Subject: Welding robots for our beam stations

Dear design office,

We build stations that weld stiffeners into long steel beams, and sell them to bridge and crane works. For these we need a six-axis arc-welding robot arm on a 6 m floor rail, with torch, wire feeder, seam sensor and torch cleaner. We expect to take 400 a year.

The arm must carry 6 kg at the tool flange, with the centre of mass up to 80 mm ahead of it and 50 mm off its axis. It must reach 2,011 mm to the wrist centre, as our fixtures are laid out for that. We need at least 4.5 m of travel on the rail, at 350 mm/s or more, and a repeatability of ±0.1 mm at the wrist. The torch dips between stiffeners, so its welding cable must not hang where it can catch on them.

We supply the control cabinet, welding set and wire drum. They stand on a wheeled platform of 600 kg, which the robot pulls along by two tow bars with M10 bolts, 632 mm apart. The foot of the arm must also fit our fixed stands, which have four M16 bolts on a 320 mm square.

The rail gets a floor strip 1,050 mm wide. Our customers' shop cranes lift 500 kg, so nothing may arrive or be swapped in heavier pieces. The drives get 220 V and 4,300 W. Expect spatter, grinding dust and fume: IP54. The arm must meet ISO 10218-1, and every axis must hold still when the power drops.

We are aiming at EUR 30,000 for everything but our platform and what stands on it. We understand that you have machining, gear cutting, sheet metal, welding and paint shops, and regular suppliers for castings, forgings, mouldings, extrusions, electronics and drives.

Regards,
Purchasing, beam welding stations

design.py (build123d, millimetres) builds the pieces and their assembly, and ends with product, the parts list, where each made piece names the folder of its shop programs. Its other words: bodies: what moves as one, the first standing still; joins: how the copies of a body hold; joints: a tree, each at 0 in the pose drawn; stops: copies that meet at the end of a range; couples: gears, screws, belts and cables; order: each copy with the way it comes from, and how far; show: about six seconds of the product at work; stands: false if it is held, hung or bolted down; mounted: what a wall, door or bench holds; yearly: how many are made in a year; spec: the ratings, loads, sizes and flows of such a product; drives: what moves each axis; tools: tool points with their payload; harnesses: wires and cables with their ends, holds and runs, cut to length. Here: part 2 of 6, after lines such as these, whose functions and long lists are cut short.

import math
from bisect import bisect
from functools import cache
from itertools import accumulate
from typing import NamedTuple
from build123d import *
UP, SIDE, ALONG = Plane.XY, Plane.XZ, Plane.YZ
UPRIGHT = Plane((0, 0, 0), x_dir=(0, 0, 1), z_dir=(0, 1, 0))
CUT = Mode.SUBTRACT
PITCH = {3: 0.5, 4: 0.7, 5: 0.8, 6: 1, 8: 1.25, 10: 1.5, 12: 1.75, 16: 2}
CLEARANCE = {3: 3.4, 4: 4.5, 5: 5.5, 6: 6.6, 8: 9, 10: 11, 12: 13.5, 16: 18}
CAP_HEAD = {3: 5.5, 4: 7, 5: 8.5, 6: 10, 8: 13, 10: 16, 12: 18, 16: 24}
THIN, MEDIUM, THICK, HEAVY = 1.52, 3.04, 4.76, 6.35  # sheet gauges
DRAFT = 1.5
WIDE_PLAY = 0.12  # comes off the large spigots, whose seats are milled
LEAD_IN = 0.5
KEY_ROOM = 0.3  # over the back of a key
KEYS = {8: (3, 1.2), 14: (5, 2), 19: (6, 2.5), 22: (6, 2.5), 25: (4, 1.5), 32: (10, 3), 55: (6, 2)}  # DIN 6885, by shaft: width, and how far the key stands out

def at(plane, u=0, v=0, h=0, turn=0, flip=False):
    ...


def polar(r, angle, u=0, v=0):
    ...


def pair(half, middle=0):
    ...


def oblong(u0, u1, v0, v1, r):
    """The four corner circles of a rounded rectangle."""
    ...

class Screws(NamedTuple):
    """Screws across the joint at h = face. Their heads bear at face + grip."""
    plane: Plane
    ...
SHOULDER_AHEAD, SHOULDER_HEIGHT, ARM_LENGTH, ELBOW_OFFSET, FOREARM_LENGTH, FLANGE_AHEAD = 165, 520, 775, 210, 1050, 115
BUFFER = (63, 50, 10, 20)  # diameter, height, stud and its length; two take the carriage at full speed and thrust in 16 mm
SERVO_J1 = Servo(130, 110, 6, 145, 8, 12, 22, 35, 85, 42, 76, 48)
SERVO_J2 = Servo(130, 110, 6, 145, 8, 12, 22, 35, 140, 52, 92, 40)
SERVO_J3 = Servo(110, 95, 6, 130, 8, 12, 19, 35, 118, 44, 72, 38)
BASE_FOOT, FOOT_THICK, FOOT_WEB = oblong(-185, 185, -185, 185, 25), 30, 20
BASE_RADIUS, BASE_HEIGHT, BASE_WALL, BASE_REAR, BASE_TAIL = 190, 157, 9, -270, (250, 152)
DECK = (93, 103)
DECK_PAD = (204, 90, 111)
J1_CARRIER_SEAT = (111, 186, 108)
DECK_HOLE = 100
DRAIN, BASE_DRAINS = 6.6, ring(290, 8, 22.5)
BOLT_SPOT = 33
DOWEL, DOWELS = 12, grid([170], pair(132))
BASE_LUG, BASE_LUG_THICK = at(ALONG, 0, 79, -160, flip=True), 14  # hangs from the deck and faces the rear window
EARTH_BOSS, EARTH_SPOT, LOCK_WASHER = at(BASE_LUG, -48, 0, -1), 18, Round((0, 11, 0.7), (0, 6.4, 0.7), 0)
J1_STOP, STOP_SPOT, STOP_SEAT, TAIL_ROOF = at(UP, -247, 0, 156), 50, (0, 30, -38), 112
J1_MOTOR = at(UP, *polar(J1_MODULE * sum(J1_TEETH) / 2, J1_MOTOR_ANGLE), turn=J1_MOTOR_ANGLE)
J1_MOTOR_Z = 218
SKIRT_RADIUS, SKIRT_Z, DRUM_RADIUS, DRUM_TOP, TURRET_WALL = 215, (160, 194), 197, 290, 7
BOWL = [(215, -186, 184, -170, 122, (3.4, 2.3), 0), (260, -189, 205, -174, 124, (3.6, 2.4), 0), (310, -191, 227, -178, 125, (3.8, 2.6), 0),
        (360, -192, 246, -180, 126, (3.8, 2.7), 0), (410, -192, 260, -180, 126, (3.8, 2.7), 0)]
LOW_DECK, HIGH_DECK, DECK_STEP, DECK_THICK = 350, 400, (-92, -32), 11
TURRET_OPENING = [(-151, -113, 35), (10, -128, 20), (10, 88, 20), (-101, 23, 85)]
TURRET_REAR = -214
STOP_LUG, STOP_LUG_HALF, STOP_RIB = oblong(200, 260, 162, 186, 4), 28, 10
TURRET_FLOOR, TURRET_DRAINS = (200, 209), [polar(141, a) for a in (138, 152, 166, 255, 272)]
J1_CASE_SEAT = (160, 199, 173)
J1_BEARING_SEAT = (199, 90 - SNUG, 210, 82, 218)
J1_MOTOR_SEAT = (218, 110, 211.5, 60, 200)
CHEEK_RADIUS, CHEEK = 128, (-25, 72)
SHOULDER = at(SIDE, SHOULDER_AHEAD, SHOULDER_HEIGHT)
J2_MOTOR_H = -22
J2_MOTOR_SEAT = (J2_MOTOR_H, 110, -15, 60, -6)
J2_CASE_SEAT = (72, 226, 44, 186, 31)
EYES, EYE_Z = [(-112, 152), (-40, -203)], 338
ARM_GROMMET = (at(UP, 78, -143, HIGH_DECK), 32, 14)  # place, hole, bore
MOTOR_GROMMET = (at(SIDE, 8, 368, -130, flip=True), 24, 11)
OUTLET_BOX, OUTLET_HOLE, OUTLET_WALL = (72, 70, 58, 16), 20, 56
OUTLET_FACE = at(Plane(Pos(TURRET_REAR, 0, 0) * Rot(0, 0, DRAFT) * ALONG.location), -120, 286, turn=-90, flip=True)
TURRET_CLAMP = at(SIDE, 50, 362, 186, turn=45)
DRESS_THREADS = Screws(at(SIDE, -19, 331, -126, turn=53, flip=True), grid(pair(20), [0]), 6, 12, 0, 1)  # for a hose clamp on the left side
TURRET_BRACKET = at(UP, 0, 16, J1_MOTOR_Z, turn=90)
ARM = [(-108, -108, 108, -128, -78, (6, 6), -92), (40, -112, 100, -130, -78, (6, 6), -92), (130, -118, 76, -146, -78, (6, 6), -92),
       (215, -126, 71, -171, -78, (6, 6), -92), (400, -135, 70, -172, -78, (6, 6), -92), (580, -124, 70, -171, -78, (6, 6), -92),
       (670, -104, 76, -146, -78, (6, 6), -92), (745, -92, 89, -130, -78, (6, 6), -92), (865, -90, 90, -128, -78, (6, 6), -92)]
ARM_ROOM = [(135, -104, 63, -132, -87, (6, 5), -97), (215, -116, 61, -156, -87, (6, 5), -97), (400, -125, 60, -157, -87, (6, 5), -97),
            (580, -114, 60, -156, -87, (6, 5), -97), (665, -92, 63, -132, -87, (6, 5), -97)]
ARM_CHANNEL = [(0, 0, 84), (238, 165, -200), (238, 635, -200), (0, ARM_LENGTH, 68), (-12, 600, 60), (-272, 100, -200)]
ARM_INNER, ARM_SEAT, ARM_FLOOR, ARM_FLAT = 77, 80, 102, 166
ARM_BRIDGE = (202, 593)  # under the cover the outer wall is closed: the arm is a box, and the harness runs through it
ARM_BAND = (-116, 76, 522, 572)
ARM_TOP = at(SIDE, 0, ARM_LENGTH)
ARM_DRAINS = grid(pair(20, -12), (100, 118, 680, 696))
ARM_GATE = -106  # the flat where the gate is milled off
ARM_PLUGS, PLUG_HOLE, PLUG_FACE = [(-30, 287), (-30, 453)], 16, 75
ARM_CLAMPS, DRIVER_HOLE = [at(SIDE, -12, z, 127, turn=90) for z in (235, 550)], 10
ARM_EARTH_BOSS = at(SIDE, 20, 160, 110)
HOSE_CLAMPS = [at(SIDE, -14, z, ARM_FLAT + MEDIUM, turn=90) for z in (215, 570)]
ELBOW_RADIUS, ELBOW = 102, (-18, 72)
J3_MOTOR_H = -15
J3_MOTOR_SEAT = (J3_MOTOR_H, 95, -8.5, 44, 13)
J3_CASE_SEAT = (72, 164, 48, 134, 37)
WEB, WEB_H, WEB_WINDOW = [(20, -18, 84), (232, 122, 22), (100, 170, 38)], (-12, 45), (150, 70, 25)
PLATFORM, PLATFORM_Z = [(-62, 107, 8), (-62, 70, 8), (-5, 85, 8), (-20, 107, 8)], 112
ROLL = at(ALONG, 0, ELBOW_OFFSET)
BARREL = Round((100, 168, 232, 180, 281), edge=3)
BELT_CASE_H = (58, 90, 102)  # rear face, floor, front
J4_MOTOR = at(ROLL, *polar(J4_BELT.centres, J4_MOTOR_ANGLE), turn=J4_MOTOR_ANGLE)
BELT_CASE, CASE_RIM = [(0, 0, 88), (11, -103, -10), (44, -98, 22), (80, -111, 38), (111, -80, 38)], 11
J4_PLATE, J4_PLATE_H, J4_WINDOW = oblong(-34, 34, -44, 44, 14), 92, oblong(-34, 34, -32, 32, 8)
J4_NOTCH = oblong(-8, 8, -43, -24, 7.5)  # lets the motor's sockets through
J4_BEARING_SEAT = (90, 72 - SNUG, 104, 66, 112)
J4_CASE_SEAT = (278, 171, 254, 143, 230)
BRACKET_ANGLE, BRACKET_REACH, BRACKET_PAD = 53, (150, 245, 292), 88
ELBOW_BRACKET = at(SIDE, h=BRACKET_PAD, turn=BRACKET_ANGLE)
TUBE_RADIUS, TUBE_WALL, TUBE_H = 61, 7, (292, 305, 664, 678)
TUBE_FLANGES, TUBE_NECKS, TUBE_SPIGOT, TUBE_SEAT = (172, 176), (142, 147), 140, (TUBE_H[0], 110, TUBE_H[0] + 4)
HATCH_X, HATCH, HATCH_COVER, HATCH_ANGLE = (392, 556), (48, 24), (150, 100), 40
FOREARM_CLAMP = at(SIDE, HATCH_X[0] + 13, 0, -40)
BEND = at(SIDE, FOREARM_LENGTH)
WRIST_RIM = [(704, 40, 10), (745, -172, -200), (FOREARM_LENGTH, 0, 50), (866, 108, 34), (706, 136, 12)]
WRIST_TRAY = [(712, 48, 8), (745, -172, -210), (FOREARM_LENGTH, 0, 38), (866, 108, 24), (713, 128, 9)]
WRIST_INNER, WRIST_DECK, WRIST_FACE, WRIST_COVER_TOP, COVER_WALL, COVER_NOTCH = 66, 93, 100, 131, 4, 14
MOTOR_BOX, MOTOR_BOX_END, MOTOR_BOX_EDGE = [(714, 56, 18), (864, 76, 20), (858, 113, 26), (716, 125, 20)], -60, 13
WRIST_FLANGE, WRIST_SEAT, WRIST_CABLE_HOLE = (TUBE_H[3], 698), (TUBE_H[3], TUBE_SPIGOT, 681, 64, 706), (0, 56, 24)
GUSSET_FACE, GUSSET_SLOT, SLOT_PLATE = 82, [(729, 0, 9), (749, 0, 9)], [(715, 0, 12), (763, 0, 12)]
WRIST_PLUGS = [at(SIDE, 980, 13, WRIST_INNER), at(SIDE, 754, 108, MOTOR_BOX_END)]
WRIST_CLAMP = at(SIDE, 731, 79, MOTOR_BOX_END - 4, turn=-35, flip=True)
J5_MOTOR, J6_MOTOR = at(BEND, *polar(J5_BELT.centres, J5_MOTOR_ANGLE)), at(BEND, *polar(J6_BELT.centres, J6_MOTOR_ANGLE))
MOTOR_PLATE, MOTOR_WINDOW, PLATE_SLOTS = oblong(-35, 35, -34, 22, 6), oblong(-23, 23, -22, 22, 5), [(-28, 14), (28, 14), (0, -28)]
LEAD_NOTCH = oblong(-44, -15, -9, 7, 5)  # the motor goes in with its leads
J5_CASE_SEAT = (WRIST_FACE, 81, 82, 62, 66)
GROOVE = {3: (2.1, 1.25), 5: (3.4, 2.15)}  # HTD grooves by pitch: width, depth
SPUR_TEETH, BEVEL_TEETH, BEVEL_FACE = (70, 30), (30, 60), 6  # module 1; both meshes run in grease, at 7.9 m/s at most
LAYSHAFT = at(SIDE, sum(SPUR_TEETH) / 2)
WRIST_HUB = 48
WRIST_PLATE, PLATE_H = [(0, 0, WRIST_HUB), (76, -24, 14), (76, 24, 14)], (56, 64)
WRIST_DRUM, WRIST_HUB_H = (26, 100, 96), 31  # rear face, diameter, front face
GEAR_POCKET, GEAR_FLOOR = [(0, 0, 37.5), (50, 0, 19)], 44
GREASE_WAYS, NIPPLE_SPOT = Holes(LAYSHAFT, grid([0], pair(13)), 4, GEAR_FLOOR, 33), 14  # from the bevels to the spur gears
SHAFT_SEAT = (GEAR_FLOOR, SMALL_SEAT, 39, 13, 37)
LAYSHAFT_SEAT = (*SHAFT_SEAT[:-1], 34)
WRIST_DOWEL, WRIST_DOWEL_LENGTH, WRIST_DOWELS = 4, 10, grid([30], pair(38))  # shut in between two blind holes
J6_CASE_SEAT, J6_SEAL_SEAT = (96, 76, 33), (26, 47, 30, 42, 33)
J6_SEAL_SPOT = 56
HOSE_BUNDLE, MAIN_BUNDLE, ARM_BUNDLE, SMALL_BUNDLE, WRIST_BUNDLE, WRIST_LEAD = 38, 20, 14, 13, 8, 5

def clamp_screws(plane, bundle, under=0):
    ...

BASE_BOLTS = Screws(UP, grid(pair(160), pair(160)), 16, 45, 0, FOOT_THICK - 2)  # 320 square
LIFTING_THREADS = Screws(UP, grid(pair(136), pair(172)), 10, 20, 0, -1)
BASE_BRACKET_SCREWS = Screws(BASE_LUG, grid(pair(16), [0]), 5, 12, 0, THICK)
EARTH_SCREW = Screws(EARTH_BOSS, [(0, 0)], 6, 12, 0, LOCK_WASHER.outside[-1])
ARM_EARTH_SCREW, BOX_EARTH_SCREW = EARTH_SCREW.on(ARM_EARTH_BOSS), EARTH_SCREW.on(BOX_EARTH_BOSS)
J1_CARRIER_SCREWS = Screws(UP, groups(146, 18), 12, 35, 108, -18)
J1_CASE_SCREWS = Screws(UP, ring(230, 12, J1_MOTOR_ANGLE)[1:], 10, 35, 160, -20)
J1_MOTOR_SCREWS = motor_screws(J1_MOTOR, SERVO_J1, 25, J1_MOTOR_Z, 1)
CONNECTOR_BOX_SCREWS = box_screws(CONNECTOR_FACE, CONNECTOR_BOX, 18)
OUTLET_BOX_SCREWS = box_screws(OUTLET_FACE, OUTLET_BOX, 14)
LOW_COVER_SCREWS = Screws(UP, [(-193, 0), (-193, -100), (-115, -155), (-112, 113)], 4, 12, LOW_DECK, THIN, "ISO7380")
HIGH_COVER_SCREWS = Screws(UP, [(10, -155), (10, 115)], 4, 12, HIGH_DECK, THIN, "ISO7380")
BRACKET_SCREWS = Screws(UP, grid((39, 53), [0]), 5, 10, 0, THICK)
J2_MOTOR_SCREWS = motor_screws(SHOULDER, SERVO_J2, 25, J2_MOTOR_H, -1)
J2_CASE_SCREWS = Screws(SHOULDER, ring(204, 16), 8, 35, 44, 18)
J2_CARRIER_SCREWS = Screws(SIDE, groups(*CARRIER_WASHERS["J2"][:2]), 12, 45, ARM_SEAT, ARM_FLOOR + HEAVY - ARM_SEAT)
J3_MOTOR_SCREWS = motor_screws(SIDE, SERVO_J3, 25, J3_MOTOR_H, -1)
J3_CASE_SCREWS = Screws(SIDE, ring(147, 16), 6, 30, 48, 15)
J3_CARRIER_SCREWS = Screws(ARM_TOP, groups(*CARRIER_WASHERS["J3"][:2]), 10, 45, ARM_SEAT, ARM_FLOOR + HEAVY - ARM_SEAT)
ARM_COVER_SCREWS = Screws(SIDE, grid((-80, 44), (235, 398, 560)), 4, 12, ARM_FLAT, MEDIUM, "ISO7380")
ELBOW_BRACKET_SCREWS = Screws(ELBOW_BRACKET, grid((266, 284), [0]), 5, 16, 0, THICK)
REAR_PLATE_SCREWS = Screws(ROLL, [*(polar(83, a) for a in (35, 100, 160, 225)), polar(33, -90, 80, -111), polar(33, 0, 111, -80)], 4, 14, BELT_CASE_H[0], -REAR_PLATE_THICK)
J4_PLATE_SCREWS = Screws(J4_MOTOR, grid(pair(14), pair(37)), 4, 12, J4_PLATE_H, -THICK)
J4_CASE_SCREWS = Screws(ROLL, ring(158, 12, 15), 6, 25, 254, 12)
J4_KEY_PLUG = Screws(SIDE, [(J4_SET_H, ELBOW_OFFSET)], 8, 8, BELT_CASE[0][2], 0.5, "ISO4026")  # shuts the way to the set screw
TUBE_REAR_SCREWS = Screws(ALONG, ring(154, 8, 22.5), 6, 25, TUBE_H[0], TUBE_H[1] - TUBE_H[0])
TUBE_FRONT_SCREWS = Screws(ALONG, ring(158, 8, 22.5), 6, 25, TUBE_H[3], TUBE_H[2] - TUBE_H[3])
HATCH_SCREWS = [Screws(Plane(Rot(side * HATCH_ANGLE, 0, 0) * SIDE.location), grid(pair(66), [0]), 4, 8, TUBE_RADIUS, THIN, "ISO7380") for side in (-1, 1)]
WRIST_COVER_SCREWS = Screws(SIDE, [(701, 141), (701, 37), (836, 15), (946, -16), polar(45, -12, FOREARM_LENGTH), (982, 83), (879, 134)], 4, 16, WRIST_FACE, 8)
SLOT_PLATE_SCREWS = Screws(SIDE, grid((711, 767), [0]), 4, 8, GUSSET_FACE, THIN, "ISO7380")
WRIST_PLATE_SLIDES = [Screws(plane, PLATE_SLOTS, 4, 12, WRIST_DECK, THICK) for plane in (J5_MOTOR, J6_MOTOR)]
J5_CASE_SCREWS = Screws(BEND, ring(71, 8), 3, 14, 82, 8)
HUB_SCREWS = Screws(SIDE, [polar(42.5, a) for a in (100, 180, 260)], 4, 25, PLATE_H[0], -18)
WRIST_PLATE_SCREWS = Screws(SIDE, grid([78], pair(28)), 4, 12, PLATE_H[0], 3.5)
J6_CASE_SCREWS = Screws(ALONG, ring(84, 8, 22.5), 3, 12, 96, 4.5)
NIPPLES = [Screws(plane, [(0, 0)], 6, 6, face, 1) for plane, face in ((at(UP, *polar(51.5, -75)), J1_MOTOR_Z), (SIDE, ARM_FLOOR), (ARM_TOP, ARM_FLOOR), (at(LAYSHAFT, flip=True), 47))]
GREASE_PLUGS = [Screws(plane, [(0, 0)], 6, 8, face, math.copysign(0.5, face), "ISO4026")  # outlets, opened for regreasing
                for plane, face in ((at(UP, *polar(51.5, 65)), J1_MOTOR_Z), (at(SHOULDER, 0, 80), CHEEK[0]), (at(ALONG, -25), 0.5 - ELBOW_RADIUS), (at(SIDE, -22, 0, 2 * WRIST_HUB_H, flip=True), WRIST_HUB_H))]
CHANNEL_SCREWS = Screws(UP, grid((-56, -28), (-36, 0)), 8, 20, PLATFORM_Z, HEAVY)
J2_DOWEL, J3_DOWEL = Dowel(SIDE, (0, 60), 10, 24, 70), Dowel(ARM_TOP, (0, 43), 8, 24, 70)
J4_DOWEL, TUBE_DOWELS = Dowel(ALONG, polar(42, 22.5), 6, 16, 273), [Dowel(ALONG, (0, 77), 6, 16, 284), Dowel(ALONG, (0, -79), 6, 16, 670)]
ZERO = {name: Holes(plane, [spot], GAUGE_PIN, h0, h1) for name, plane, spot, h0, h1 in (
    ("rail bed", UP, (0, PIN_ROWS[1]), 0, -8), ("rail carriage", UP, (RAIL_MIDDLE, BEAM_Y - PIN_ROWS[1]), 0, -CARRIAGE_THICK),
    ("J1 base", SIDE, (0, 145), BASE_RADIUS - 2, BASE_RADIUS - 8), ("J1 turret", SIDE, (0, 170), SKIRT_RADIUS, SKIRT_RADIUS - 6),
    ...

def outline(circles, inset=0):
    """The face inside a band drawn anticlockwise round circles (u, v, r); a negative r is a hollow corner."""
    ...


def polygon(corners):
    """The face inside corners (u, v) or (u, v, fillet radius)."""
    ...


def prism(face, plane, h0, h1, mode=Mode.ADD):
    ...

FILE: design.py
def block(x0, x1, y0, y1, z0, z1, mode=Mode.ADD, plane=UP):
    return prism(polygon([(x0, y0), (x1, y0), (x1, y1), (x0, y1)]), plane, z0, z1, mode)


def drafted(circles, plane, h0, h1, edge=0, draft=DRAFT, inset=0, back=None):
    """A cast boss or pocket that narrows from h0 to h1 (and to back, on the other side), with its far edge rounded."""
    with BuildPart() as boss:
        for end in (h1,) if back is None else (h1, back):
            narrow = inset + abs(end - h0) * math.tan(math.radians(draft))
            loft([plane.offset(h0) * outline(circles, inset), plane.offset(end) * outline(circles, narrow)], ruled=True)
        if edge:
            fillet([e for e in boss.edges() if any(h is not None and abs(plane.to_local_coords(e @ 0.5).Z - h) < 0.01 for h in (h1, back))], edge)
    return boss.part


def spin(corners, plane=UP, mode=Mode.ADD, angle=360):
    """Revolves corners (r, h) about the plane's normal."""
    return revolve(plane.location * (Plane.XZ * polygon(corners)), Axis(plane.origin, plane.z_dir), angle, mode=mode)


def cone(plane, d, h0, h1, edge=0, mode=Mode.ADD, draft=DRAFT):
    """A round cast boss or pocket, d across at h0."""
    far = (d / 2 - abs(h1 - h0) * math.tan(math.radians(draft)), h1)
    return spin([(0, h0), (d / 2, h0), (*far, edge) if edge else far, (0, h1)], plane, mode)


def stairs(steps):
    return [(d / 2, h) for k, d in enumerate(steps[1::2]) for h in steps[2 * k:2 * k + 3:2]]


def contour(shape):
    """The section of a turned shape as (r, h), up the outside and down the inside, its outer corners chamfered."""
    outside, inside = stairs(shape.outside), stairs(shape.inside)[::-1]
    if not inside:
        inside = [(0, outside[-1][1]), (0, outside[0][1])]
    elif inside[0][1] < outside[-1][1]:
        inside = [(0, outside[-1][1]), (0, inside[0][1]), *inside]
    points, broken = [Vector(p) for p in outside + inside], []
    for a, b, c in zip(points[-1:] + points, points, points[1:] + points[:1]):
        size = min(shape.edge, (b - a).length * 0.4, (c - b).length * 0.4)
        if b.X > 0 and (b - a).cross(c - b).Z > 0 and size > 0.1:
            broken += [b - (b - a).normalized() * size, b + (c - b).normalized() * size]
        else:
            broken.append(b)
    return [(p.X, p.Y) for p in broken]


def turned(shape, plane=UP, mode=Mode.ADD):
    return spin(contour(shape), plane, mode)


def seat(plane, steps):
    """A stepped bore from its mouth inward (h, diameter, h, ...)."""
    way, corners = math.copysign(LEAD_IN, steps[-1] - steps[0]), [(0, steps[0])]
    for mouth, d, floor, led_in in bores(steps):
        corners += [(d / 2 + LEAD_IN, mouth), (d / 2, mouth + way), (d / 2, floor)] if led_in else [(d / 2, mouth), (d / 2, floor)]
    spin([*corners, (0, steps[-1])], plane, CUT)


def bores(steps):
    """Mouth, diameter and floor of each step, and whether it has a lead-in: the first has, and each behind a wide shoulder."""
    return [(*steps[k:k + 3], k == 0 or steps[k - 1] - steps[k + 1] > 12) for k in range(0, len(steps) - 1, 2)]


def pins(plane, points, d, h0, h1, mode=Mode.ADD):
    with BuildSketch() as sketch:
        with Locations(*points):
            Circle(d / 2)
    return prism(sketch.sketch, plane, h0, h1, mode)


def holes(plane, points, d, h0, h1):
    pins(plane, points, d, h0, h1, CUT)


def clear(screws, sink=0):
    """Clearance holes, with a counterbore of that depth over the head's seat."""
    head = screws.face + screws.grip
    holes(screws.plane, screws.points, CLEARANCE[screws.size], screws.face - screws.way * 0.1, head)
    if sink:
        holes(screws.plane, screws.points, counterbore(screws), head, head + screws.way * sink)


def counterbore(screws):
    return CAP_HEAD[screws.size] + (1 if screws.size < 8 else 2)


def tap(screws, through=0):
    """Tapped holes: through a wall of that thickness, or blind with the tap drill two pitches deeper."""
    depth, pitch = through or screws.depth, PITCH[screws.size]
    holes(screws.plane, screws.points, screws.size, screws.face, screws.face - screws.way * depth)
    if not through:
        holes(screws.plane, screws.points, tap_drill(screws.size), screws.face, screws.face - screws.way * (depth + 2 * pitch))


def tap_drill(size):
    return round(size - PITCH[size] + 0.01, 1)


def slots(screws, play=4, turn=0):
    with BuildSketch() as sketch:
        with Locations(*screws.points):
            SlotCenterToCenter(play, CLEARANCE[screws.size], rotation=turn)
    prism(sketch.sketch, UP, 0, abs(screws.grip), CUT)


def bend_radius(thick):
    return thick if thick < HEAVY else 9


def folded(path, thick, plane, h0, h1):
    """A bent strip whose right-hand face follows path."""
    points = [Vector(p) for p in path]
    ways = [(b - a).normalized() for a, b in zip(points, points[1:])]
    right, left = [], []
    for p, a, b in zip(points, ways[:1] + ways, ways + ways[-1:]):
        q, turn = p + Vector(-a.Y - b.Y, a.X + b.X) * (thick / (1 + a.dot(b))), a.cross(b).Z
        radii = [(), ()] if abs(turn) < 1e-6 else [(bend_radius(thick) + thick,), (bend_radius(thick),)][::1 if turn > 0 else -1]
        right.append((p.X, p.Y, *radii[0]))
        left.append((q.X, q.Y, *radii[1]))
    prism(polygon(right + left[::-1]), plane, h0, h1)


def flank(module, teeth, r, backlash):
    """Half the angle that a 20 degree involute tooth takes at radius r."""
    pitch, involute = module * teeth / 2, lambda a: math.tan(a) - a
    base = pitch * math.cos(math.radians(20))
    return math.degrees((math.pi * module / 2 - backlash) / (2 * pitch) + involute(math.radians(20)) - involute(math.acos(min(base / r, 1))))


def backlash(module):
    return 0.04 * module


def spur_teeth(module, teeth, h0, h1):
    """Cuts the gaps of a spur gear; a tooth stands on +x."""
    radii = [module * (teeth / 2 + k) for k in (-1.25, -0.7, 0, 1.15)]
    sides = [[polar(r, 180 / teeth + way * (180 / teeth - flank(module, teeth, r, backlash(module)))) for r in radii] for way in (-1, 1)]
    with BuildSketch() as gap:
        with BuildLine():
            Polyline(sides[0][1], sides[0][0], sides[1][0], sides[1][1])
            ThreePointArc(*sides[1][1:])
            Line(sides[1][3], sides[0][3])
            ThreePointArc(*sides[0][1:])
        make_face()
    prism(Sketch([Rot(0, 0, k * 360 / teeth) * gap.sketch.face() for k in range(teeth)]), UP, h0, h1, CUT)


def bevel_gear(teeth, mate, bore, hub, back):
    """A straight bevel gear, module 1, with the apex of its cone at the origin and its hub ending at z = back."""
    angle, reach = math.atan2(teeth, mate), math.hypot(teeth, mate) / 2
    virtual, toe = teeth / math.cos(angle), 1 - BEVEL_FACE / reach
    heel = lambda u, v=0: Vector(u * math.cos(angle), v, reach / math.cos(angle) - u * math.sin(angle))
    tip, root = heel(virtual / 2 + 1), heel(virtual / 2 - 2)
    spin([(bore / 2, root.Z * toe), (root.X * toe, root.Z * toe), (tip.X * toe, tip.Z * toe), (tip.X, tip.Z), (root.X, root.Z), (hub / 2, root.Z), (hub / 2, back), (bore / 2, back)])
    side = [polar(virtual / 2 + k, 180 / virtual - flank(1, virtual, virtual / 2 + k, 0.1)) for k in (-1.25, -0.5, 0.3, 1.2)]
    corners = [heel(u, v) for u, v in side] + [heel(u, -v) for u, v in side[::-1]]
    gap = Solid.make_loft([Wire.make_polygon([p * size for p in corners]) for size in (toe - 0.01, 1.02)], ruled=True)
    with PolarLocations(0, teeth, 180 / teeth):
        add(gap, mode=CUT)


def pulley_teeth(belt, teeth, h0, h1):
    width, depth = GROOVE[belt.pitch]
    with BuildSketch() as grooves:
        with PolarLocations(belt.diameter(teeth) / 2 - depth + width, teeth):
            SlotOverall(2 * width, width)
    prism(grooves.sketch, UP, h0, h1, CUT)


def keyway(shaft, h0, h1):
    width, high = KEYS[shaft]
    block(0, shaft / 2 + high + KEY_ROOM, -width / 2, width / 2, h0, h1, CUT)


def key(shaft, h0, h1):
    width, high = KEYS[shaft]
    block(0, shaft / 2 + high, -width / 2 + 0.01, width / 2 - 0.01, h0, h1)


def sunk_key(shaft, height, h0, h1, mode=Mode.ADD):
    """A round-ended key on +x, or its seat."""
    width, high = KEYS[shaft]
    prism(outline([(0, h0 + width / 2, width / 2), (0, h1 - width / 2, width / 2)]), ALONG, shaft / 2 + high - height, shaft / 2 + high, mode)


def ring_groove(bore, h, way):
    """Face groove for an O-ring of 2 mm cord."""
    spin([(bore / 2 - 0.35, h), (bore / 2 + 2.35, h), (bore / 2 + 2.35, h + way * 1.6), (bore / 2 - 0.35, h + way * 1.6)], UP, CUT)


def rib(x, y0, y1, z0, z1, n, mid, slope, side):
    """The outline across X at x: y0 to y1 wide at height mid, z0 to z1 high. n: 2 an ellipse, 3 full, 6 nearly square; (above, below) if they differ. Both halves lean in from mid by slope, the draft."""
    y, half, edges = (y0 + y1) / 2, (y1 - y0) / 2, []
    for high, power in zip((z1 - mid, z0 - mid), n if isinstance(n, tuple) else (n, n)):
        if abs(high) < 1e-6:
            edges.append(Edge.make_line((x, y1, mid), (x, y0, mid)))
            continue
        lean = min(slope * abs(high), 0.6 * half)
        turns = [k * math.pi / 400 for k in range(401)]
        rise = [abs(math.sin(t)) ** (2 / power) if 0 < k < 400 else 0 for k, t in enumerate(turns)]
        fine = [Vector(x, y + (half - lean * r) * math.copysign(abs(math.cos(t)) ** (2 / power), math.cos(t)), mid + high * r) for t, r in zip(turns, rise)]
        run = [0, *accumulate((b - a).length for a, b in zip(fine, fine[1:]))]
        spots = [(bisect(run, s := run[-1] * k / 12) - 1, s) for k in range(1, 12)]
        points = [fine[0], *(fine[i] + (fine[i + 1] - fine[i]) * ((s - run[i]) / (run[i + 1] - run[i])) for i, s in spots), fine[-1]]
        ways = [Vector(0, -lean, way * high).normalized() * (run[-1] / 12) for way in (1, -1)]
        edges.append(Edge.make_spline(points, ways, parameters=list(range(13)), scale=False))
    return Wire([edges[side < 0], Edge.make_line((x, y0, mid), (x, y1, mid))] if side else edges)


def rounded(s, depth, how):
    """Rows that close the end s over depth: a "dome", a barrel about "y" or "z" (which narrows at its tip, for draft), or "flat" with an edge of that radius."""
    x, y0, y1, z0, z1, n, mid = s
    y, out = (y0 + y1) / 2, []
    for f in (0.12, 0.2, 0.3, 0.4, 0.5, 0.6, 0.7, 0.8, 0.87, 0.93, 0.97, 0.99, 1):
        fy, fz = {"dome": (f, f), "y": (1, f), "z": (f, 1 - (1 - f) ** 4 * 1.3), "flat": (1, 1)}[how]
        edge = abs(depth) * (1 - f) * (how == "flat")
        out.append((x + depth * (1 - math.sqrt(1 - f * f)), y + (y0 - y) * fy + edge, y + (y1 - y) * fy - edge, mid + (z0 - mid) * fz + edge, mid + (z1 - mid) * fz - edge, n, mid))
    return out


def even(rows):
    """Rows at even steps, on curves that pass through the given ones and never overshoot them: a loft through uneven sections bulges."""
    flat = [(*r[:5], *(r[5] if isinstance(r[5], tuple) else (r[5], r[5])), r[6]) for r in rows]
    steps = [math.hypot(b[0] - a[0], max(abs(v - u) for u, v in zip(a[1:5], b[1:5]))) for a, b in zip(flat, flat[1:])]
    rates = [[(v - u) / h for u, v in zip(a, b)] for a, b, h in zip(flat, flat[1:], steps)]
    slopes = [rates[0], *([2 * p * q / (p + q) if p * q > 0 else 0 for p, q in zip(a, b)] for a, b in zip(rates, rates[1:])), rates[-1]]
    out, count = [], min(max(round(sum(steps) / 15), 20), 40)
    for i in range(count):
        s, k = i * sum(steps) / (count - 1), 0
        while k < len(steps) - 1 and s > steps[k]:
            s, k = s - steps[k], k + 1
        t, h = s / steps[k], steps[k]
        r = [(1 + 2 * t) * (1 - t) ** 2 * a + t * (1 - t) ** 2 * h * p + t * t * (3 - 2 * t) * b + t * t * (t - 1) * h * q for a, b, p, q in zip(flat[k], flat[k + 1], slopes[k], slopes[k + 1])]
        out.append((*r[:5], (r[5], r[6]), r[7]))
    return out


def laid(rows, wall, start, end, past):
    rows = [(*r[:5], r[5] if len(r) > 5 else 2.5, r[6] if len(r) > 6 else (r[3] + r[4]) / 2) for r in rows]
    if wall:
        slope = lambda k, i: (rows[min(k + 1, len(rows) - 1)][i] - rows[max(k - 1, 0)][i]) / (rows[min(k + 1, len(rows) - 1)][0] - rows[max(k - 1, 0)][0])
        rows = [(r[0], *(r[i] + wall * math.hypot(1, slope(k, i)) * (1 if i % 2 else -1) for i in range(1, 5)), *r[5:]) for k, r in enumerate(rows)]
    for way, how in ((1, start), (-1, end)):
        first, rest = (rows[0], rows[1:]) if way > 0 else (rows[-1], rows[-2::-1])
        first = (first[0] + way * (wall if how else -past * bool(wall)), *first[1:])
        rows = ((rounded(first, way * max(how[0] - wall, 1), how[1]) if how else [first]) + rest)[::way]
    return even(rows)


def body(rows, wall=0.0, start=None, end=None, side=0, past=1.0, draft=1.5, plane=Plane.XY):
    """A smooth solid along X through rows (x, y0, y1, z0, z1, n, mid); n and mid may be left off; mid = z0 (a flat bottom) is for solid bodies with square or dome ends only.
    start, end: (depth, "dome", "y", "z" or "flat") closes that end inside the first or last x, round or with an edge radius, and the next row lies further in than depth; None cuts it square and leaves it open.
    With wall: the room inside, which runs past an open end. side: 1 or -1 gives only what lies above or below mid; a room then reaches 1 past it, so that a half shell is the one less the other. plane: where X, Y and Z lie."""
    rows = [(*r[:6], r[6] - side * bool(wall)) for r in laid(rows, wall, start, end, past)]
    near = [(rows[max(k - 1, 0)], rows[min(k + 1, len(rows) - 1)]) for k in range(len(rows))]
    steep = [min(math.hypot(1, max(abs(b[1] - a[1]), abs(b[2] - a[2])) / (b[0] - a[0])), 4) for a, b in near]
    return Solid.make_loft([plane * rib(*r, math.tan(math.radians(draft)) * s, side) for r, s in zip(rows, steep)])


# ======== Castings: each has its outer body and its cored room, with stock on the faces that are machined

STOCK = 3


def clamp_boss(plane, bundle, depth):
    half = bundle / 2 + 9
    return drafted([(0, -half, 10), (0, half, 10)], plane, -depth, 0, inset=-depth * math.tan(math.radians(DRAFT)))


def clamp_spot(bundle):
    return [(0, v, 11) for v in pair(bundle / 2 + 9)]


@cache
def base_body():
    with BuildPart() as base:
        add(drafted(BASE_FOOT, UP, -STOCK, FOOT_THICK, edge=4))
        dip = polygon([(-100, FOOT_THICK + 5), (-85, FOOT_WEB, 8), (85, FOOT_WEB, 8), (100, FOOT_THICK + 5)])
        for plane in (SIDE, ALONG):
            prism(dip, plane, -200, 200, CUT)
        cone(UP, 2 * BASE_RADIUS, -STOCK, BASE_HEIGHT, edge=2, draft=1.1)
        add(drafted(oblong(BASE_REAR - 5, -100, *pair(BASE_TAIL[0] / 2 + 3), 8), UP, -STOCK, BASE_TAIL[1], edge=3, draft=1.1))
        cone(J1_STOP, 45, -12, 2)
        spin([(0, DECK_PAD[2] + STOCK), (DECK_PAD[0] / 2, DECK_PAD[2] + STOCK), (DECK_PAD[0] / 2 + 6, DECK[1], 4),
              (BASE_RADIUS - BASE_WALL - 4, DECK[1], 6), (BASE_RADIUS - BASE_WALL - 2, BASE_HEIGHT), (0, BASE_HEIGHT)], UP, CUT)
    return base.part


@cache
def base_room():
    with BuildPart() as room:
        spin([(0, -STOCK), (160, -STOCK), (160, 14, 3), (BASE_RADIUS - BASE_WALL - 1, 18, 5), (BASE_RADIUS - BASE_WALL - 3, DECK[0], 6), (DECK_PAD[0] / 2, DECK[0]),
              (DECK_PAD[0] / 2 - 10, DECK_PAD[1] - STOCK), (DECK_HOLE / 2, DECK_PAD[1] - STOCK), (DECK_HOLE / 2 - 1, DECK_PAD[2] + STOCK), (0, DECK_PAD[2] + STOCK)])
        for angle in (45, 135, 225, 315):
            prism(polygon([(104, DECK[0] + 1), (104, DECK[0] - 4), (185, 25), (185, DECK[0] + 1)]), Plane(Rot(0, 0, angle) * SIDE.location), -4, 4, CUT)
        prism(outline(oblong(-100, 100, 12, DECK[0] - 3, 10)), ALONG, -110, -210)
        prism(outline(oblong(-114, 114, 9, TAIL_ROOF, 10)), ALONG, -196, BASE_REAR + 16)
        prism(outline(oblong(-99, 99, 18, TAIL_ROOF - 2, 10)), ALONG, -210, BASE_REAR - 8)
        prism(outline(oblong(-62, 32, -22, 11, 4)), BASE_LUG, -BASE_LUG_THICK, 0, CUT)
    return room.part


def make_base():
    with BuildPart() as base:
        add(base_body())
        add(base_room(), mode=CUT)
        block(-300, 200, -200, 200, -STOCK, 0, CUT)
        block(-300, BASE_REAR, -200, 200, 0, 200, CUT)
        holes(UP, [(0, 0)], DECK_PAD[0], DECK_PAD[1] - STOCK, DECK_PAD[1])
        holes(UP, [(0, 0)], DECK_PAD[0] + 10, DECK_PAD[2], DECK_PAD[2] + STOCK)
        seat(UP, J1_CARRIER_SEAT)
        clear(J1_CARRIER_SCREWS)
        clear(BASE_BOLTS)
        holes(UP, BASE_BOLTS.points, BOLT_SPOT, BASE_BOLTS.grip, FOOT_THICK)
        holes(UP, DOWELS, DOWEL, 0, FOOT_THICK)
        tap(LIFTING_THREADS, FOOT_THICK)
        tap(BASE_BRACKET_SCREWS)
        holes(EARTH_BOSS, [(0, 0)], EARTH_SPOT, 0, 2)
        tap(EARTH_SCREW, BASE_LUG_THICK)
        holes(*ZERO["J1 base"])
        holes(UP, BASE_DRAINS, DRAIN, *DECK)
        holes(J1_STOP, [(0, 0)], STOP_SPOT, 0, 3)
        seat(J1_STOP, STOP_SEAT)
        tap(CONNECTOR_BOX_SCREWS)
    return base.part


def stud(plane):
    return Screws(plane, [(0, 0)], BUFFER[2], BUFFER[3] + 1, 0, 1)


EYE_THREADS = Screws(UP, EYES, 12, 21, EYE_Z, 1)


def above_decks(lift):
    """All that lies over the turret's stepped top, raised by lift."""
    return polygon([(-260, LOW_DECK + lift), (DECK_STEP[0] + 3 + max(lift, -3) * 1.2, LOW_DECK + lift), (DECK_STEP[1] + 3 + max(lift, -3) * 1.2, HIGH_DECK + lift),
                    (125, HIGH_DECK + lift), (290, 315 + lift), (290, 450), (-260, 450)])


@cache
def turret_body():
    low, high = SKIRT_Z
    with BuildPart() as turret:
        add(body(BOWL, plane=UPRIGHT))
        add(drafted(oblong(TURRET_REAR, -50, 212, 370, 16), SIDE, 0, 165, edge=8, back=-26))
        prism(above_decks(0), SIDE, -200, 200, CUT)
        for h in (-200, 200):
            loft([at(SIDE, 0, -drop, far) * polygon([(92, 417), (290, 315), (290, 450)]) for drop, far in ((0.5, 0), (5.5, h))], ruled=True, mode=CUT)
        spin([(0, low - STOCK), (SKIRT_RADIUS, low - STOCK), (SKIRT_RADIUS, high - 4, 10), (DRUM_RADIUS, high + 4, 8), (DRUM_RADIUS, DRUM_TOP - 8, 18), (0, DRUM_TOP + 22)])
        spin([(DRUM_RADIUS - 3, low + 14), (SKIRT_RADIUS + 7, low + 16, 3), (SKIRT_RADIUS + 7, high + 8, 6), (DRUM_RADIUS - 3, high + 14)], at(UP, turn=138), angle=84)
        add(drafted(STOP_LUG, SIDE, 0, STOP_LUG_HALF, back=-STOP_LUG_HALF))
        add(drafted([(SHOULDER_AHEAD, SHOULDER_HEIGHT, CHEEK_RADIUS), (146, 246, 46)], SIDE, 0, CHEEK[1], edge=6, back=CHEEK[0]))
        for x, y in EYES:
            spin([(0, 262), (12, 270, 6), (19, 300, 30), (19, EYE_Z + 0.5), (0, EYE_Z + 0.9)], at(UP, x, y))
            add(drafted([(x, 274, 13), (x + 10, 300, 10), (x + 18, EYE_Z - 1, 2), (x - 18, EYE_Z - 1, 2), (x - 10, 300, 10)], SIDE, -y + math.copysign(48, y), -y, inset=-1.3))
        add(drafted(oblong(-219, -185, 302, 344, 5), SIDE, 0, 22, back=-36))
        cone(MOTOR_GROMMET[0], 40, -10, 2, draft=10)
        add(clamp_boss(TURRET_CLAMP, SMALL_BUNDLE, 12))
    return turret.part


@cache
def turret_room():
    with BuildPart() as cheek:
        prism(outline([(0, 0, CHEEK_RADIUS - 9), (-14, -180, 60)]), SHOULDER, CHEEK[0] + 14, CHEEK[1] - 14)
        spin([(0, -20), (101, -20), (101, 17), (122, 17), (122, 70), (0, 70)], SHOULDER, CUT)
    with BuildPart() as room:
        add(body(BOWL, TURRET_WALL, past=-15, plane=UPRIGHT))
        prism(above_decks(-DECK_THICK), SIDE, -200, 200, CUT)
        inner = DRUM_RADIUS - TURRET_WALL
        spin([(0, TURRET_FLOOR[1]), (inner, TURRET_FLOOR[1], 5), (inner, DRUM_TOP - 14, 12), (0, DRUM_TOP + 15)])
        prism(outline(TURRET_OPENING), UP, 245, HIGH_DECK + 1)
        for h in (CHEEK[0] + 3, CHEEK[1] - 14):
            prism(polygon([(120, 200), (290, 200), (290, 400), (70, 400), (70, 380)]), SIDE, h, h + 11, CUT)
        add(cheek.part)
        for screws in (LOW_COVER_SCREWS, HIGH_COVER_SCREWS):
            holes(UP, screws.points, 13, screws.face - 18, screws.face - 5)
        prism(outline(motor_spot(SERVO_J1), 1), J1_MOTOR, 200, J1_MOTOR_Z + STOCK, CUT)
        prism(outline([(0, 0, 57), (0, 65, 14)]), UP, 200, J1_MOTOR_Z, CUT)
        prism(outline(clamp_spot(SMALL_BUNDLE)), TURRET_CLAMP, -20, 0, CUT)
    return room.part


@cache
def turret_underside():
    """The groove inside the skirt, and the chamber of the J1 gears."""
    low, (x, y, _) = SKIRT_Z[0] - STOCK, J1_MOTOR.origin
    with BuildPart() as room:
        spin([(128, low), (SKIRT_RADIUS - 9, low), (SKIRT_RADIUS - 10, SKIRT_Z[1] - 11, 4), (DRUM_RADIUS - 12, SKIRT_Z[1] - 4), (DRUM_RADIUS - 18, TURRET_FLOOR[0], 4), (130, TURRET_FLOOR[0], 5)])
        for side in pair(STOP_LUG_HALF - STOP_RIB / 2):  # ribs behind the stop lug
            block(120, SKIRT_RADIUS, *pair(STOP_RIB / 2, side), SKIRT_Z[0] + 3, TURRET_FLOOR[0], CUT)
        holes(J1_MOTOR, [(0, 0)], 84, low, TURRET_FLOOR[0])
        spin([(0, low), (96, low), (95, TURRET_FLOOR[0], 3), (56, TURRET_FLOOR[0]), (53, TURRET_FLOOR[0] - STOCK), (0, TURRET_FLOOR[0] - STOCK)])
        pins(UP, [(x, y)], 64, 171, TURRET_FLOOR[0])
    return room.part


def reducer_pocket(plane, steps, floor):
    """The cast pocket under a reducer's two-step seat."""
    mouth, wide, shoulder, narrow, _ = steps
    with BuildPart() as pocket:
        spin([(0, mouth + 1), (wide / 2 - 2, mouth + 1), (wide / 2 - 3, shoulder + STOCK), (narrow / 2 - 2, shoulder + STOCK), (narrow / 2 - 3.5, floor, 3), (0, floor)], plane)
    return pocket.part


def motor_spot(servo):
    return oblong(*pair(servo.frame / 2 + 2), *pair(servo.frame / 2 + 2), 12)

def make_turret():
    with BuildPart() as turret:
        add(turret_body())
        add([turret_room(), turret_underside(), reducer_pocket(SHOULDER, J2_CASE_SEAT, J2_MOTOR_SEAT[-1])], mode=CUT)
        holes(UP, [(0, 0)], 2 * SKIRT_RADIUS + 4, SKIRT_Z[0] - STOCK, SKIRT_Z[0])
        seat(UP, J1_CASE_SEAT)
        holes(UP, [(0, 0)], 114, 195, J1_BEARING_SEAT[0])
        prism(outline(motor_spot(SERVO_J1)), J1_MOTOR, J1_MOTOR_Z, J1_MOTOR_Z + STOCK, CUT)
        seat(UP, J1_BEARING_SEAT)
        seat(J1_MOTOR, J1_MOTOR_SEAT)
        prism(outline(motor_spot(SERVO_J2)), SHOULDER, CHEEK[0], J2_MOTOR_H, CUT)
        seat(SHOULDER, J2_MOTOR_SEAT)
        seat(SHOULDER, J2_CASE_SEAT)
        holes(UP, EYES, 40, EYE_Z, EYE_Z + 3)
        holes(OUTLET_FACE, [(0, 0)], OUTLET_HOLE, 0, -OUTLET_WALL)
        for plane, hole, _ in (ARM_GROMMET, MOTOR_GROMMET):
            holes(plane, [(0, 0)], hole + 10, 0, 4)
            holes(plane, [(0, 0)], hole, 0, -14)
        tap(clamp_screws(TURRET_CLAMP, SMALL_BUNDLE))
        tap(DRESS_THREADS, TURRET_WALL + 4)
        holes(UP, TURRET_DRAINS, DRAIN, *TURRET_FLOOR)
        holes(*ZERO["J1 turret"])
        holes(*ZERO["J2 turret"])
        for screws in (J1_CASE_SCREWS, J2_CASE_SCREWS, EYE_THREADS, OUTLET_BOX_SCREWS, LOW_COVER_SCREWS, HIGH_COVER_SCREWS, BRACKET_SCREWS.on(TURRET_BRACKET)):
            tap(screws)
        for port in (NIPPLES[0], GREASE_PLUGS[0]):
            tap(port, J1_MOTOR_Z - J1_BEARING_SEAT[0])
        tap(GREASE_PLUGS[1], J2_MOTOR_SEAT[-1] - CHEEK[0])
        tap(J1_MOTOR_SCREWS, J1_MOTOR_Z - TURRET_FLOOR[0])
        tap(J2_MOTOR_SCREWS, J2_MOTOR_SEAT[-1] - J2_MOTOR_H)
    return turret.part


ARM_HUBS = ((SIDE, J2_CARRIER_SCREWS, 160, 150), (ARM_TOP, J3_CARRIER_SCREWS, 118, 116))  # pilot, and faced floor under the heads


@cache
def arm_body():
    with BuildPart() as arm:
        add(body(ARM, start=(ARM[0][2], "z"), end=(ARM[-1][2], "z"), plane=UPRIGHT))
        add(drafted(oblong(*ARM_BAND, 10), SIDE, 92, 70, edge=3, draft=12, back=112))
        add(drafted([(60, 262, 6), (88, 292, 4), (60, 300, 6)], SIDE, 92, 82, back=112))  # lugs
        add(drafted([(-137, 362, 7), (-100, 362, 12)], SIDE, 92, 128, edge=3, back=86))
        add(drafted(oblong(-126, -60, 772, 810, 4), SIDE, 92, 81, back=103))
        for plane, _, pilot, _ in ARM_HUBS:
            cone(plane, pilot + 16, 84, ARM_INNER - STOCK, draft=5)
        for u, v in ARM_PLUGS:
            cone(at(SIDE, u, v), 38, 82, PLUG_FACE - 2, draft=20)
    return arm.part


@cache
def arm_room():
    with BuildPart() as room:
        add(drafted(ARM_CHANNEL, SIDE, 175, ARM_FLOOR + 2, edge=4))
        block(-100, 100, *ARM_BRIDGE, ARM_FLOOR, 180, CUT, SIDE)
        add(body(ARM_ROOM, plane=UPRIGHT))
        add(drafted(oblong(*ARM_BAND, 22), SIDE, 100, 81, edge=4, draft=3, inset=14))  # the band is cored out behind
        for plane in ARM_CLAMPS:
            add(clamp_boss(plane, ARM_BUNDLE, 44), mode=CUT)
        holes(SIDE, ARM_COVER_SCREWS.points, 12, 149, 162)
        cone(ARM_EARTH_BOSS, 20, -27, 0, mode=CUT)
    return room.part


def make_lower_arm():
    with BuildPart() as arm:
        add(arm_body())
        add(arm_room(), mode=CUT)
        block(-150, 100, 150, 650, ARM_FLAT, 180, CUT, SIDE)
        block(-40, 40, ARM_GATE - 5, ARM_GATE, 70, 135, CUT, SIDE)
        for plane, screws, pilot, floor in ARM_HUBS:
            holes(plane, [(0, 0)], pilot + 20, ARM_INNER - STOCK, ARM_INNER)
            seat(plane, (ARM_INNER, pilot, ARM_SEAT))
            holes(plane, [(0, 0)], floor, ARM_FLOOR, ARM_FLOOR + 3)
            clear(screws)
        holes(SIDE, ARM_DRAINS, DRAIN, ARM_INNER, ARM_FLOOR + 3)
        holes(SIDE, ARM_PLUGS, 36, 70, PLUG_FACE)
        holes(SIDE, ARM_PLUGS, PLUG_HOLE, PLUG_FACE, 90)
        for plane in ARM_CLAMPS:
            screws = clamp_screws(plane, ARM_BUNDLE)
            tap(screws)
            holes(plane, screws.points, DRIVER_HOLE, 20, 40)
        for plane in HOSE_CLAMPS:
            tap(clamp_screws(plane, SMALL_BUNDLE, MEDIUM), 12)
        for axis, dowel in (("J2", J2_DOWEL), ("J3", J3_DOWEL)):
            holes(*dowel.hole(ARM_SEAT, ARM_FLOOR))
            holes(*ZERO[f"{axis} arm"])
        tap(ARM_COVER_SCREWS)
        tap(ARM_EARTH_SCREW)
        for nipple in NIPPLES[1:]:
            tap(nipple, ARM_FLOOR - ARM_SEAT)
    return arm.part


@cache
def elbow_body():
    rear, _, front = BELT_CASE_H
    with BuildPart() as elbow:
        spin([(0, ELBOW[0]), (ELBOW_RADIUS - 0.5, ELBOW[0], 6), (ELBOW_RADIUS, 0), (ELBOW_RADIUS - 2, ELBOW[1], 5), (0, ELBOW[1])], SIDE)
        add(drafted(WEB, SIDE, 0, WEB_H[1], edge=4, back=WEB_H[0]))
        add(drafted([(122, 2, 10), (208, 106, 12), (122, 106, 12)], SIDE, WEB_H[1], 1, edge=4, draft=3), mode=CUT)
        add(drafted(PLATFORM, SIDE, 0, 50, edge=3, back=-13))
        prism(outline(BELT_CASE, -3), ROLL, 10, rear - STOCK, CUT)
        turned(BARREL, ROLL)
        add(drafted(BELT_CASE, ROLL, rear - STOCK, front, edge=5, draft=0))
        add(drafted([(*polar(r, BRACKET_ANGLE), 15) for r in (254, 284)], SIDE, 60, BRACKET_PAD + 2))
        cone(at(SIDE, *WEB_WINDOW[:2]), 2 * WEB_WINDOW[2], WEB_H[0], 1, mode=CUT, draft=3)
    return elbow.part


@cache
def elbow_room():
    rear, floor, _ = BELT_CASE_H
    with BuildPart() as room:
        add(drafted(BELT_CASE, ROLL, rear - STOCK, floor, inset=CASE_RIM - 1))
        spin([(0, floor), (30, floor), (30, 110), (74, 112, 6), (74, 226, 6), (68.5, 232), (68.5, 257), (82.5, 257), (82.5, 281), (0, 281)], ROLL)
        prism(outline([(*polar(r, BRACKET_ANGLE), 12) for r in (258, 284)]), SIDE, 68, 80, CUT)
    return room.part


def make_elbow_housing():
    with BuildPart() as elbow:
        add(elbow_body())
        add([elbow_room(), reducer_pocket(SIDE, J3_CASE_SEAT, J3_MOTOR_SEAT[-1])], mode=CUT)
        prism(outline(BELT_CASE, -1), ROLL, BELT_CASE_H[0] - STOCK, BELT_CASE_H[0], CUT)
        tap(J4_KEY_PLUG, CASE_RIM + 1)
        holes(*ZERO["J3 elbow"])
        holes(*ZERO["J4 elbow"])
        holes(ROLL, [(0, 0)], 182, J4_CASE_SEAT[0], 282)
        block(-100, -8, -55, 25, PLATFORM_Z, PLATFORM_Z + 5, CUT)
        prism(outline(motor_spot(SERVO_J3)), SIDE, ELBOW[0] - 6, J3_MOTOR_H, CUT)
        prism(outline(J4_PLATE, -2), J4_MOTOR, BELT_CASE_H[1] - 1, J4_PLATE_H, CUT)
        for opening in (J4_WINDOW, J4_NOTCH):
            prism(outline(opening), J4_MOTOR, J4_PLATE_H, BELT_CASE_H[2] + 1, CUT)
        outlet = GREASE_PLUGS[2]
        holes(outlet.plane, outlet.points, tap_drill(outlet.size), outlet.face, -J3_MOTOR_SEAT[1] / 2)
        tap(outlet)
        block(230, 310, -20, 20, 0, 3, CUT, ELBOW_BRACKET)
        for plane, steps in ((SIDE, J3_MOTOR_SEAT), (SIDE, J3_CASE_SEAT), (ROLL, J4_BEARING_SEAT), (ROLL, J4_CASE_SEAT)):
            seat(plane, steps)
        for screws in (J3_MOTOR_SCREWS, J3_CASE_SCREWS, J4_CASE_SCREWS, REAR_PLATE_SCREWS, CHANNEL_SCREWS, ELBOW_BRACKET_SCREWS):
            tap(screws)
        tap(J4_PLATE_SCREWS, BELT_CASE_H[2] - J4_PLATE_H)
    return elbow.part


@cache
def tube_body():
    rear, rear_back, front_back, front = TUBE_H
    with BuildPart() as tube:
        spin([(0, rear - STOCK), (TUBE_FLANGES[0] / 2, rear - STOCK), (TUBE_FLANGES[0] / 2, rear_back + 1.5, 1), (TUBE_RADIUS, rear_back + 7, 5), (TUBE_RADIUS, front_back - 30, 10),
              (TUBE_RADIUS + 8, front_back - 5.5, 3), (TUBE_FLANGES[1] / 2, front_back - 1.5, 1), (TUBE_FLANGES[1] / 2, front + 5), (0, front + 5)], ALONG)
    return tube.part


@cache
def tube_room():
    inner = TUBE_RADIUS - TUBE_WALL
    with BuildPart() as room:
        spin([(0, TUBE_H[0] - 6), (inner - 2, TUBE_H[0] - 6), (inner - 2, 298), (inner, 306), (inner, 638), (inner + 9, 666), (inner + 9, TUBE_H[3] + 9), (0, TUBE_H[3] + 9)], ALONG)
        for x in HATCH_X:
            add(drafted(oblong(*pair(HATCH[0], x), *pair(HATCH[1] + 5), 16), SIDE, TUBE_RADIUS + 1, 30))
        add(clamp_boss(FOREARM_CLAMP, WRIST_BUNDLE, 16), mode=CUT)
    return room.part


def make_forearm_tube():
    rear, _, _, front = TUBE_H
    with BuildPart() as tube:
        add(tube_body())
        add(tube_room(), mode=CUT)
        holes(ALONG, [(0, 0)], 180, rear - 6, rear)
        seat(ALONG, TUBE_SEAT)
        spin([(0, front + 2.5), (TUBE_SPIGOT / 2 - LEAD_IN, front + 2.5), ((TUBE_SPIGOT - WIDE_PLAY) / 2, front + 2), ((TUBE_SPIGOT - WIDE_PLAY) / 2, front), (90, front), (90, front + 10), (0, front + 10)], ALONG, CUT)
        for screws, neck, dowel in zip((TUBE_REAR_SCREWS, TUBE_FRONT_SCREWS), TUBE_NECKS, TUBE_DOWELS):
            head = screws.face + screws.grip
            holes(*dowel.hole(screws.face, head))
            spin([(neck / 2, head), (90, head), (90, head + 6 * screws.way), (neck / 2, head + 6 * screws.way)], ALONG, CUT)
            clear(screws)
        for x in HATCH_X:
            for screws in HATCH_SCREWS:
                tap(screws.on(at(screws.plane, x)), TUBE_WALL + 1)
        tap(clamp_screws(FOREARM_CLAMP, WRIST_BUNDLE))
    return tube.part


@cache
def wrist_housing_body():
    with BuildPart() as housing:
        add(drafted(WRIST_RIM, SIDE, WRIST_FACE + 2, WRIST_INNER, edge=4))
        add(drafted(MOTOR_BOX, SIDE, WRIST_INNER + 8, MOTOR_BOX_END, edge=MOTOR_BOX_EDGE, draft=1.1))
        spin([(0, WRIST_FLANGE[0] - STOCK), (TUBE_FLANGES[1] / 2, WRIST_FLANGE[0] - STOCK), (TUBE_FLANGES[1] / 2, WRIST_FLANGE[1], 4), (60, WRIST_FLANGE[1] + 7), (0, WRIST_FLANGE[1] + 7)], ALONG)
        loft([SIDE.offset(38) * outline([(694, -66, 6), (726, -44, 22), (822, 30, 14), (694, 50, 6)]),
              SIDE.offset(GUSSET_FACE) * outline([(694, -14, 6), (760, 2, 22), (812, 36, 14), (704, 50, 6)])], ruled=True)
        add(clamp_boss(WRIST_CLAMP, SMALL_BUNDLE, 9))
    return housing.part


@cache
def wrist_housing_room():
    with BuildPart() as room:
        add(drafted(MOTOR_BOX, SIDE, WRIST_DECK - 13, MOTOR_BOX_END + 9, edge=MOTOR_BOX_EDGE - 6, draft=1.1, inset=5))
        for plane in (J5_MOTOR, J6_MOTOR):
            for opening in (MOTOR_WINDOW, LEAD_NOTCH):
                prism(outline(opening), plane, WRIST_DECK - 14, WRIST_DECK + 4)
        prism(outline(oblong(711, 734, 56, 114, 6)), SIDE, WRIST_DECK - 14, WRIST_DECK + 4)
        add(drafted(WRIST_TRAY, SIDE, WRIST_FACE + 2, WRIST_DECK + 2, inset=2))
        add(drafted([(905, 20, 10), (988, -3, 10), (992, 48, 10), (905, 88, 10)], SIDE, WRIST_DECK + 3, WRIST_INNER + 7, edge=3))
        add(reducer_pocket(BEND, (WRIST_DECK + 3, J5_CASE_SEAT[1] - 5, *J5_CASE_SEAT[2:]), WRIST_INNER + 6))
    return room.part


def gusset_room():
    with BuildPart() as room:
        loft([SIDE.offset(45) * outline([(710, -50, 6), (728, -38, 14), (790, 22, 8), (710, 26, 6)]),
              SIDE.offset(75) * outline([(710, -14, 6), (754, -5, 14), (782, 22, 8), (710, 26, 6)])], ruled=True)
        prism(outline(GUSSET_SLOT), SIDE, 70, GUSSET_FACE)
    return room.part


def make_wrist_housing():
    with BuildPart() as housing:
        add(wrist_housing_body())
        add([wrist_housing_room(), gusset_room()], mode=CUT)
        tap(SLOT_PLATE_SCREWS, 7)
        for plane in WRIST_PLUGS:
            holes(plane, [(0, 0)], PLUG_HOLE, 0, 10)
        prism(outline(WRIST_RIM, -2), SIDE, WRIST_FACE, WRIST_FACE + 3, CUT)
        prism(outline(WRIST_TRAY), SIDE, WRIST_DECK, WRIST_FACE, CUT)
        holes(ALONG, [(0, 0)], 180, WRIST_FLANGE[0] - STOCK, WRIST_FLANGE[0])
        seat(ALONG, WRIST_SEAT)
        holes(ALONG, [WRIST_CABLE_HOLE[:2]], WRIST_CABLE_HOLE[2], WRIST_FLANGE[0], 712)
        seat(BEND, J5_CASE_SEAT)
        holes(*TUBE_DOWELS[1].hole(WRIST_FLANGE[0], WRIST_FLANGE[0] + 10))
        holes(*ZERO["J5 housing"])
        tap(clamp_screws(WRIST_CLAMP, SMALL_BUNDLE), 13)
        for screws in (TUBE_FRONT_SCREWS, WRIST_COVER_SCREWS, J5_CASE_SCREWS):
            tap(screws)
        for screws in WRIST_PLATE_SLIDES:
            tap(screws)
    return housing.part


COVER_RIM = WRIST_FACE - 5  # as cast


@cache
def wrist_cover_room():
    with BuildPart() as hollow:
        add(drafted(WRIST_RIM, SIDE, COVER_RIM, WRIST_COVER_TOP - COVER_WALL, edge=2, draft=5, inset=COVER_WALL - 0.4))
        for u, v in WRIST_COVER_SCREWS.points:
            cone(at(SIDE, u, v), 21, WRIST_COVER_TOP, COVER_RIM - 1, mode=CUT)
    return hollow.part


@cache
def wrist_cover_body():
    with BuildPart() as cover:
        add(drafted(WRIST_RIM, SIDE, COVER_RIM, WRIST_COVER_TOP, edge=5, draft=5, inset=-0.4))
        add(drafted([(720, 52, 12), (838, 34, 12), (846, 112, 12), (720, 112, 12)], SIDE, WRIST_COVER_TOP - 1, WRIST_COVER_TOP + 2, draft=45))
        for u, v in WRIST_COVER_SCREWS.points:  # the notches are cast, so the bosses are no heavier than the wall
            cone(at(SIDE, u, v), COVER_NOTCH - 0.6, WRIST_COVER_TOP + 3, WRIST_FACE + WRIST_COVER_SCREWS.grip + 1, edge=2, mode=CUT)
    return cover.part


def make_wrist_cover():
    with BuildPart() as cover:
        add(wrist_cover_body())
        add(wrist_cover_room(), mode=CUT)
        prism(outline(WRIST_RIM, -2), SIDE, COVER_RIM, WRIST_FACE, CUT)
        clear(WRIST_COVER_SCREWS)
        holes(SIDE, WRIST_COVER_SCREWS.points, COVER_NOTCH, WRIST_FACE + WRIST_COVER_SCREWS.grip, WRIST_COVER_TOP + 3)
    return cover.part


@cache
def wrist_body_body():
    rear, d, front = WRIST_DRUM
    with BuildPart() as hub:
        prism(outline([(0, 0, WRIST_HUB), (front + 4, -46, 4), (front + 4, 46, 4)]), SIDE, 0, 70)
        prism(polygon([(-50, -WRIST_HUB_H - 1), (rear + 6, -WRIST_HUB_H + 1), (rear + 6, -20), (front + 2, -18), (front + 2, -PLATE_H[0] - 5), (-50, -PLATE_H[0] - 2)]), UP, -60, 60, Mode.INTERSECT)
    with BuildPart() as wrist:
        cone(ALONG, d + 2, front + 2, rear - 2, edge=6)
        add(hub.part)
    return wrist.part


def wrist_body_room():
    with BuildPart() as room:
        cone(ALONG, J6_CASE_SEAT[1] - 5, J6_CASE_SEAT[0] + 2, J6_CASE_SEAT[2] + STOCK, edge=3)
    return room.part


def make_wrist_body():
    rear, d, front = WRIST_DRUM
    with BuildPart() as wrist:
        add(wrist_body_body())
        block(-50, 100, -60, 60, PLATE_H[0], 70, CUT, SIDE)
        block(front, 100, -70, 60, -60, 60, CUT)
        holes(ALONG, [(0, 0)], J6_SEAL_SPOT, rear - 3, rear)
        seat(ALONG, J6_CASE_SEAT)
        seat(ALONG, J6_SEAL_SEAT)
        prism(outline(GEAR_POCKET), SIDE, GEAR_FLOOR, PLATE_H[0], CUT)
        seat(SIDE, SHAFT_SEAT)
        seat(LAYSHAFT, LAYSHAFT_SEAT)
        holes(SIDE, WRIST_DOWELS, WRIST_DOWEL, PLATE_H[0] - 7, PLATE_H[0])
        clear(HUB_SCREWS, 9)
        tap(WRIST_PLATE_SCREWS)
        tap(J6_CASE_SCREWS)
        for drilled in (GREASE_WAYS, ZERO["J5 body"], ZERO["J6 body"]):
            holes(*drilled)
        inlet = NIPPLES[3]
        holes(inlet.plane, inlet.points, NIPPLE_SPOT, inlet.face, d / 2 + 1)
        tap(inlet, inlet.face - J6_CASE_SEAT[1] / 2 + 1)
        tap(GREASE_PLUGS[3], GEAR_FLOOR - WRIST_HUB_H)
    return wrist.part
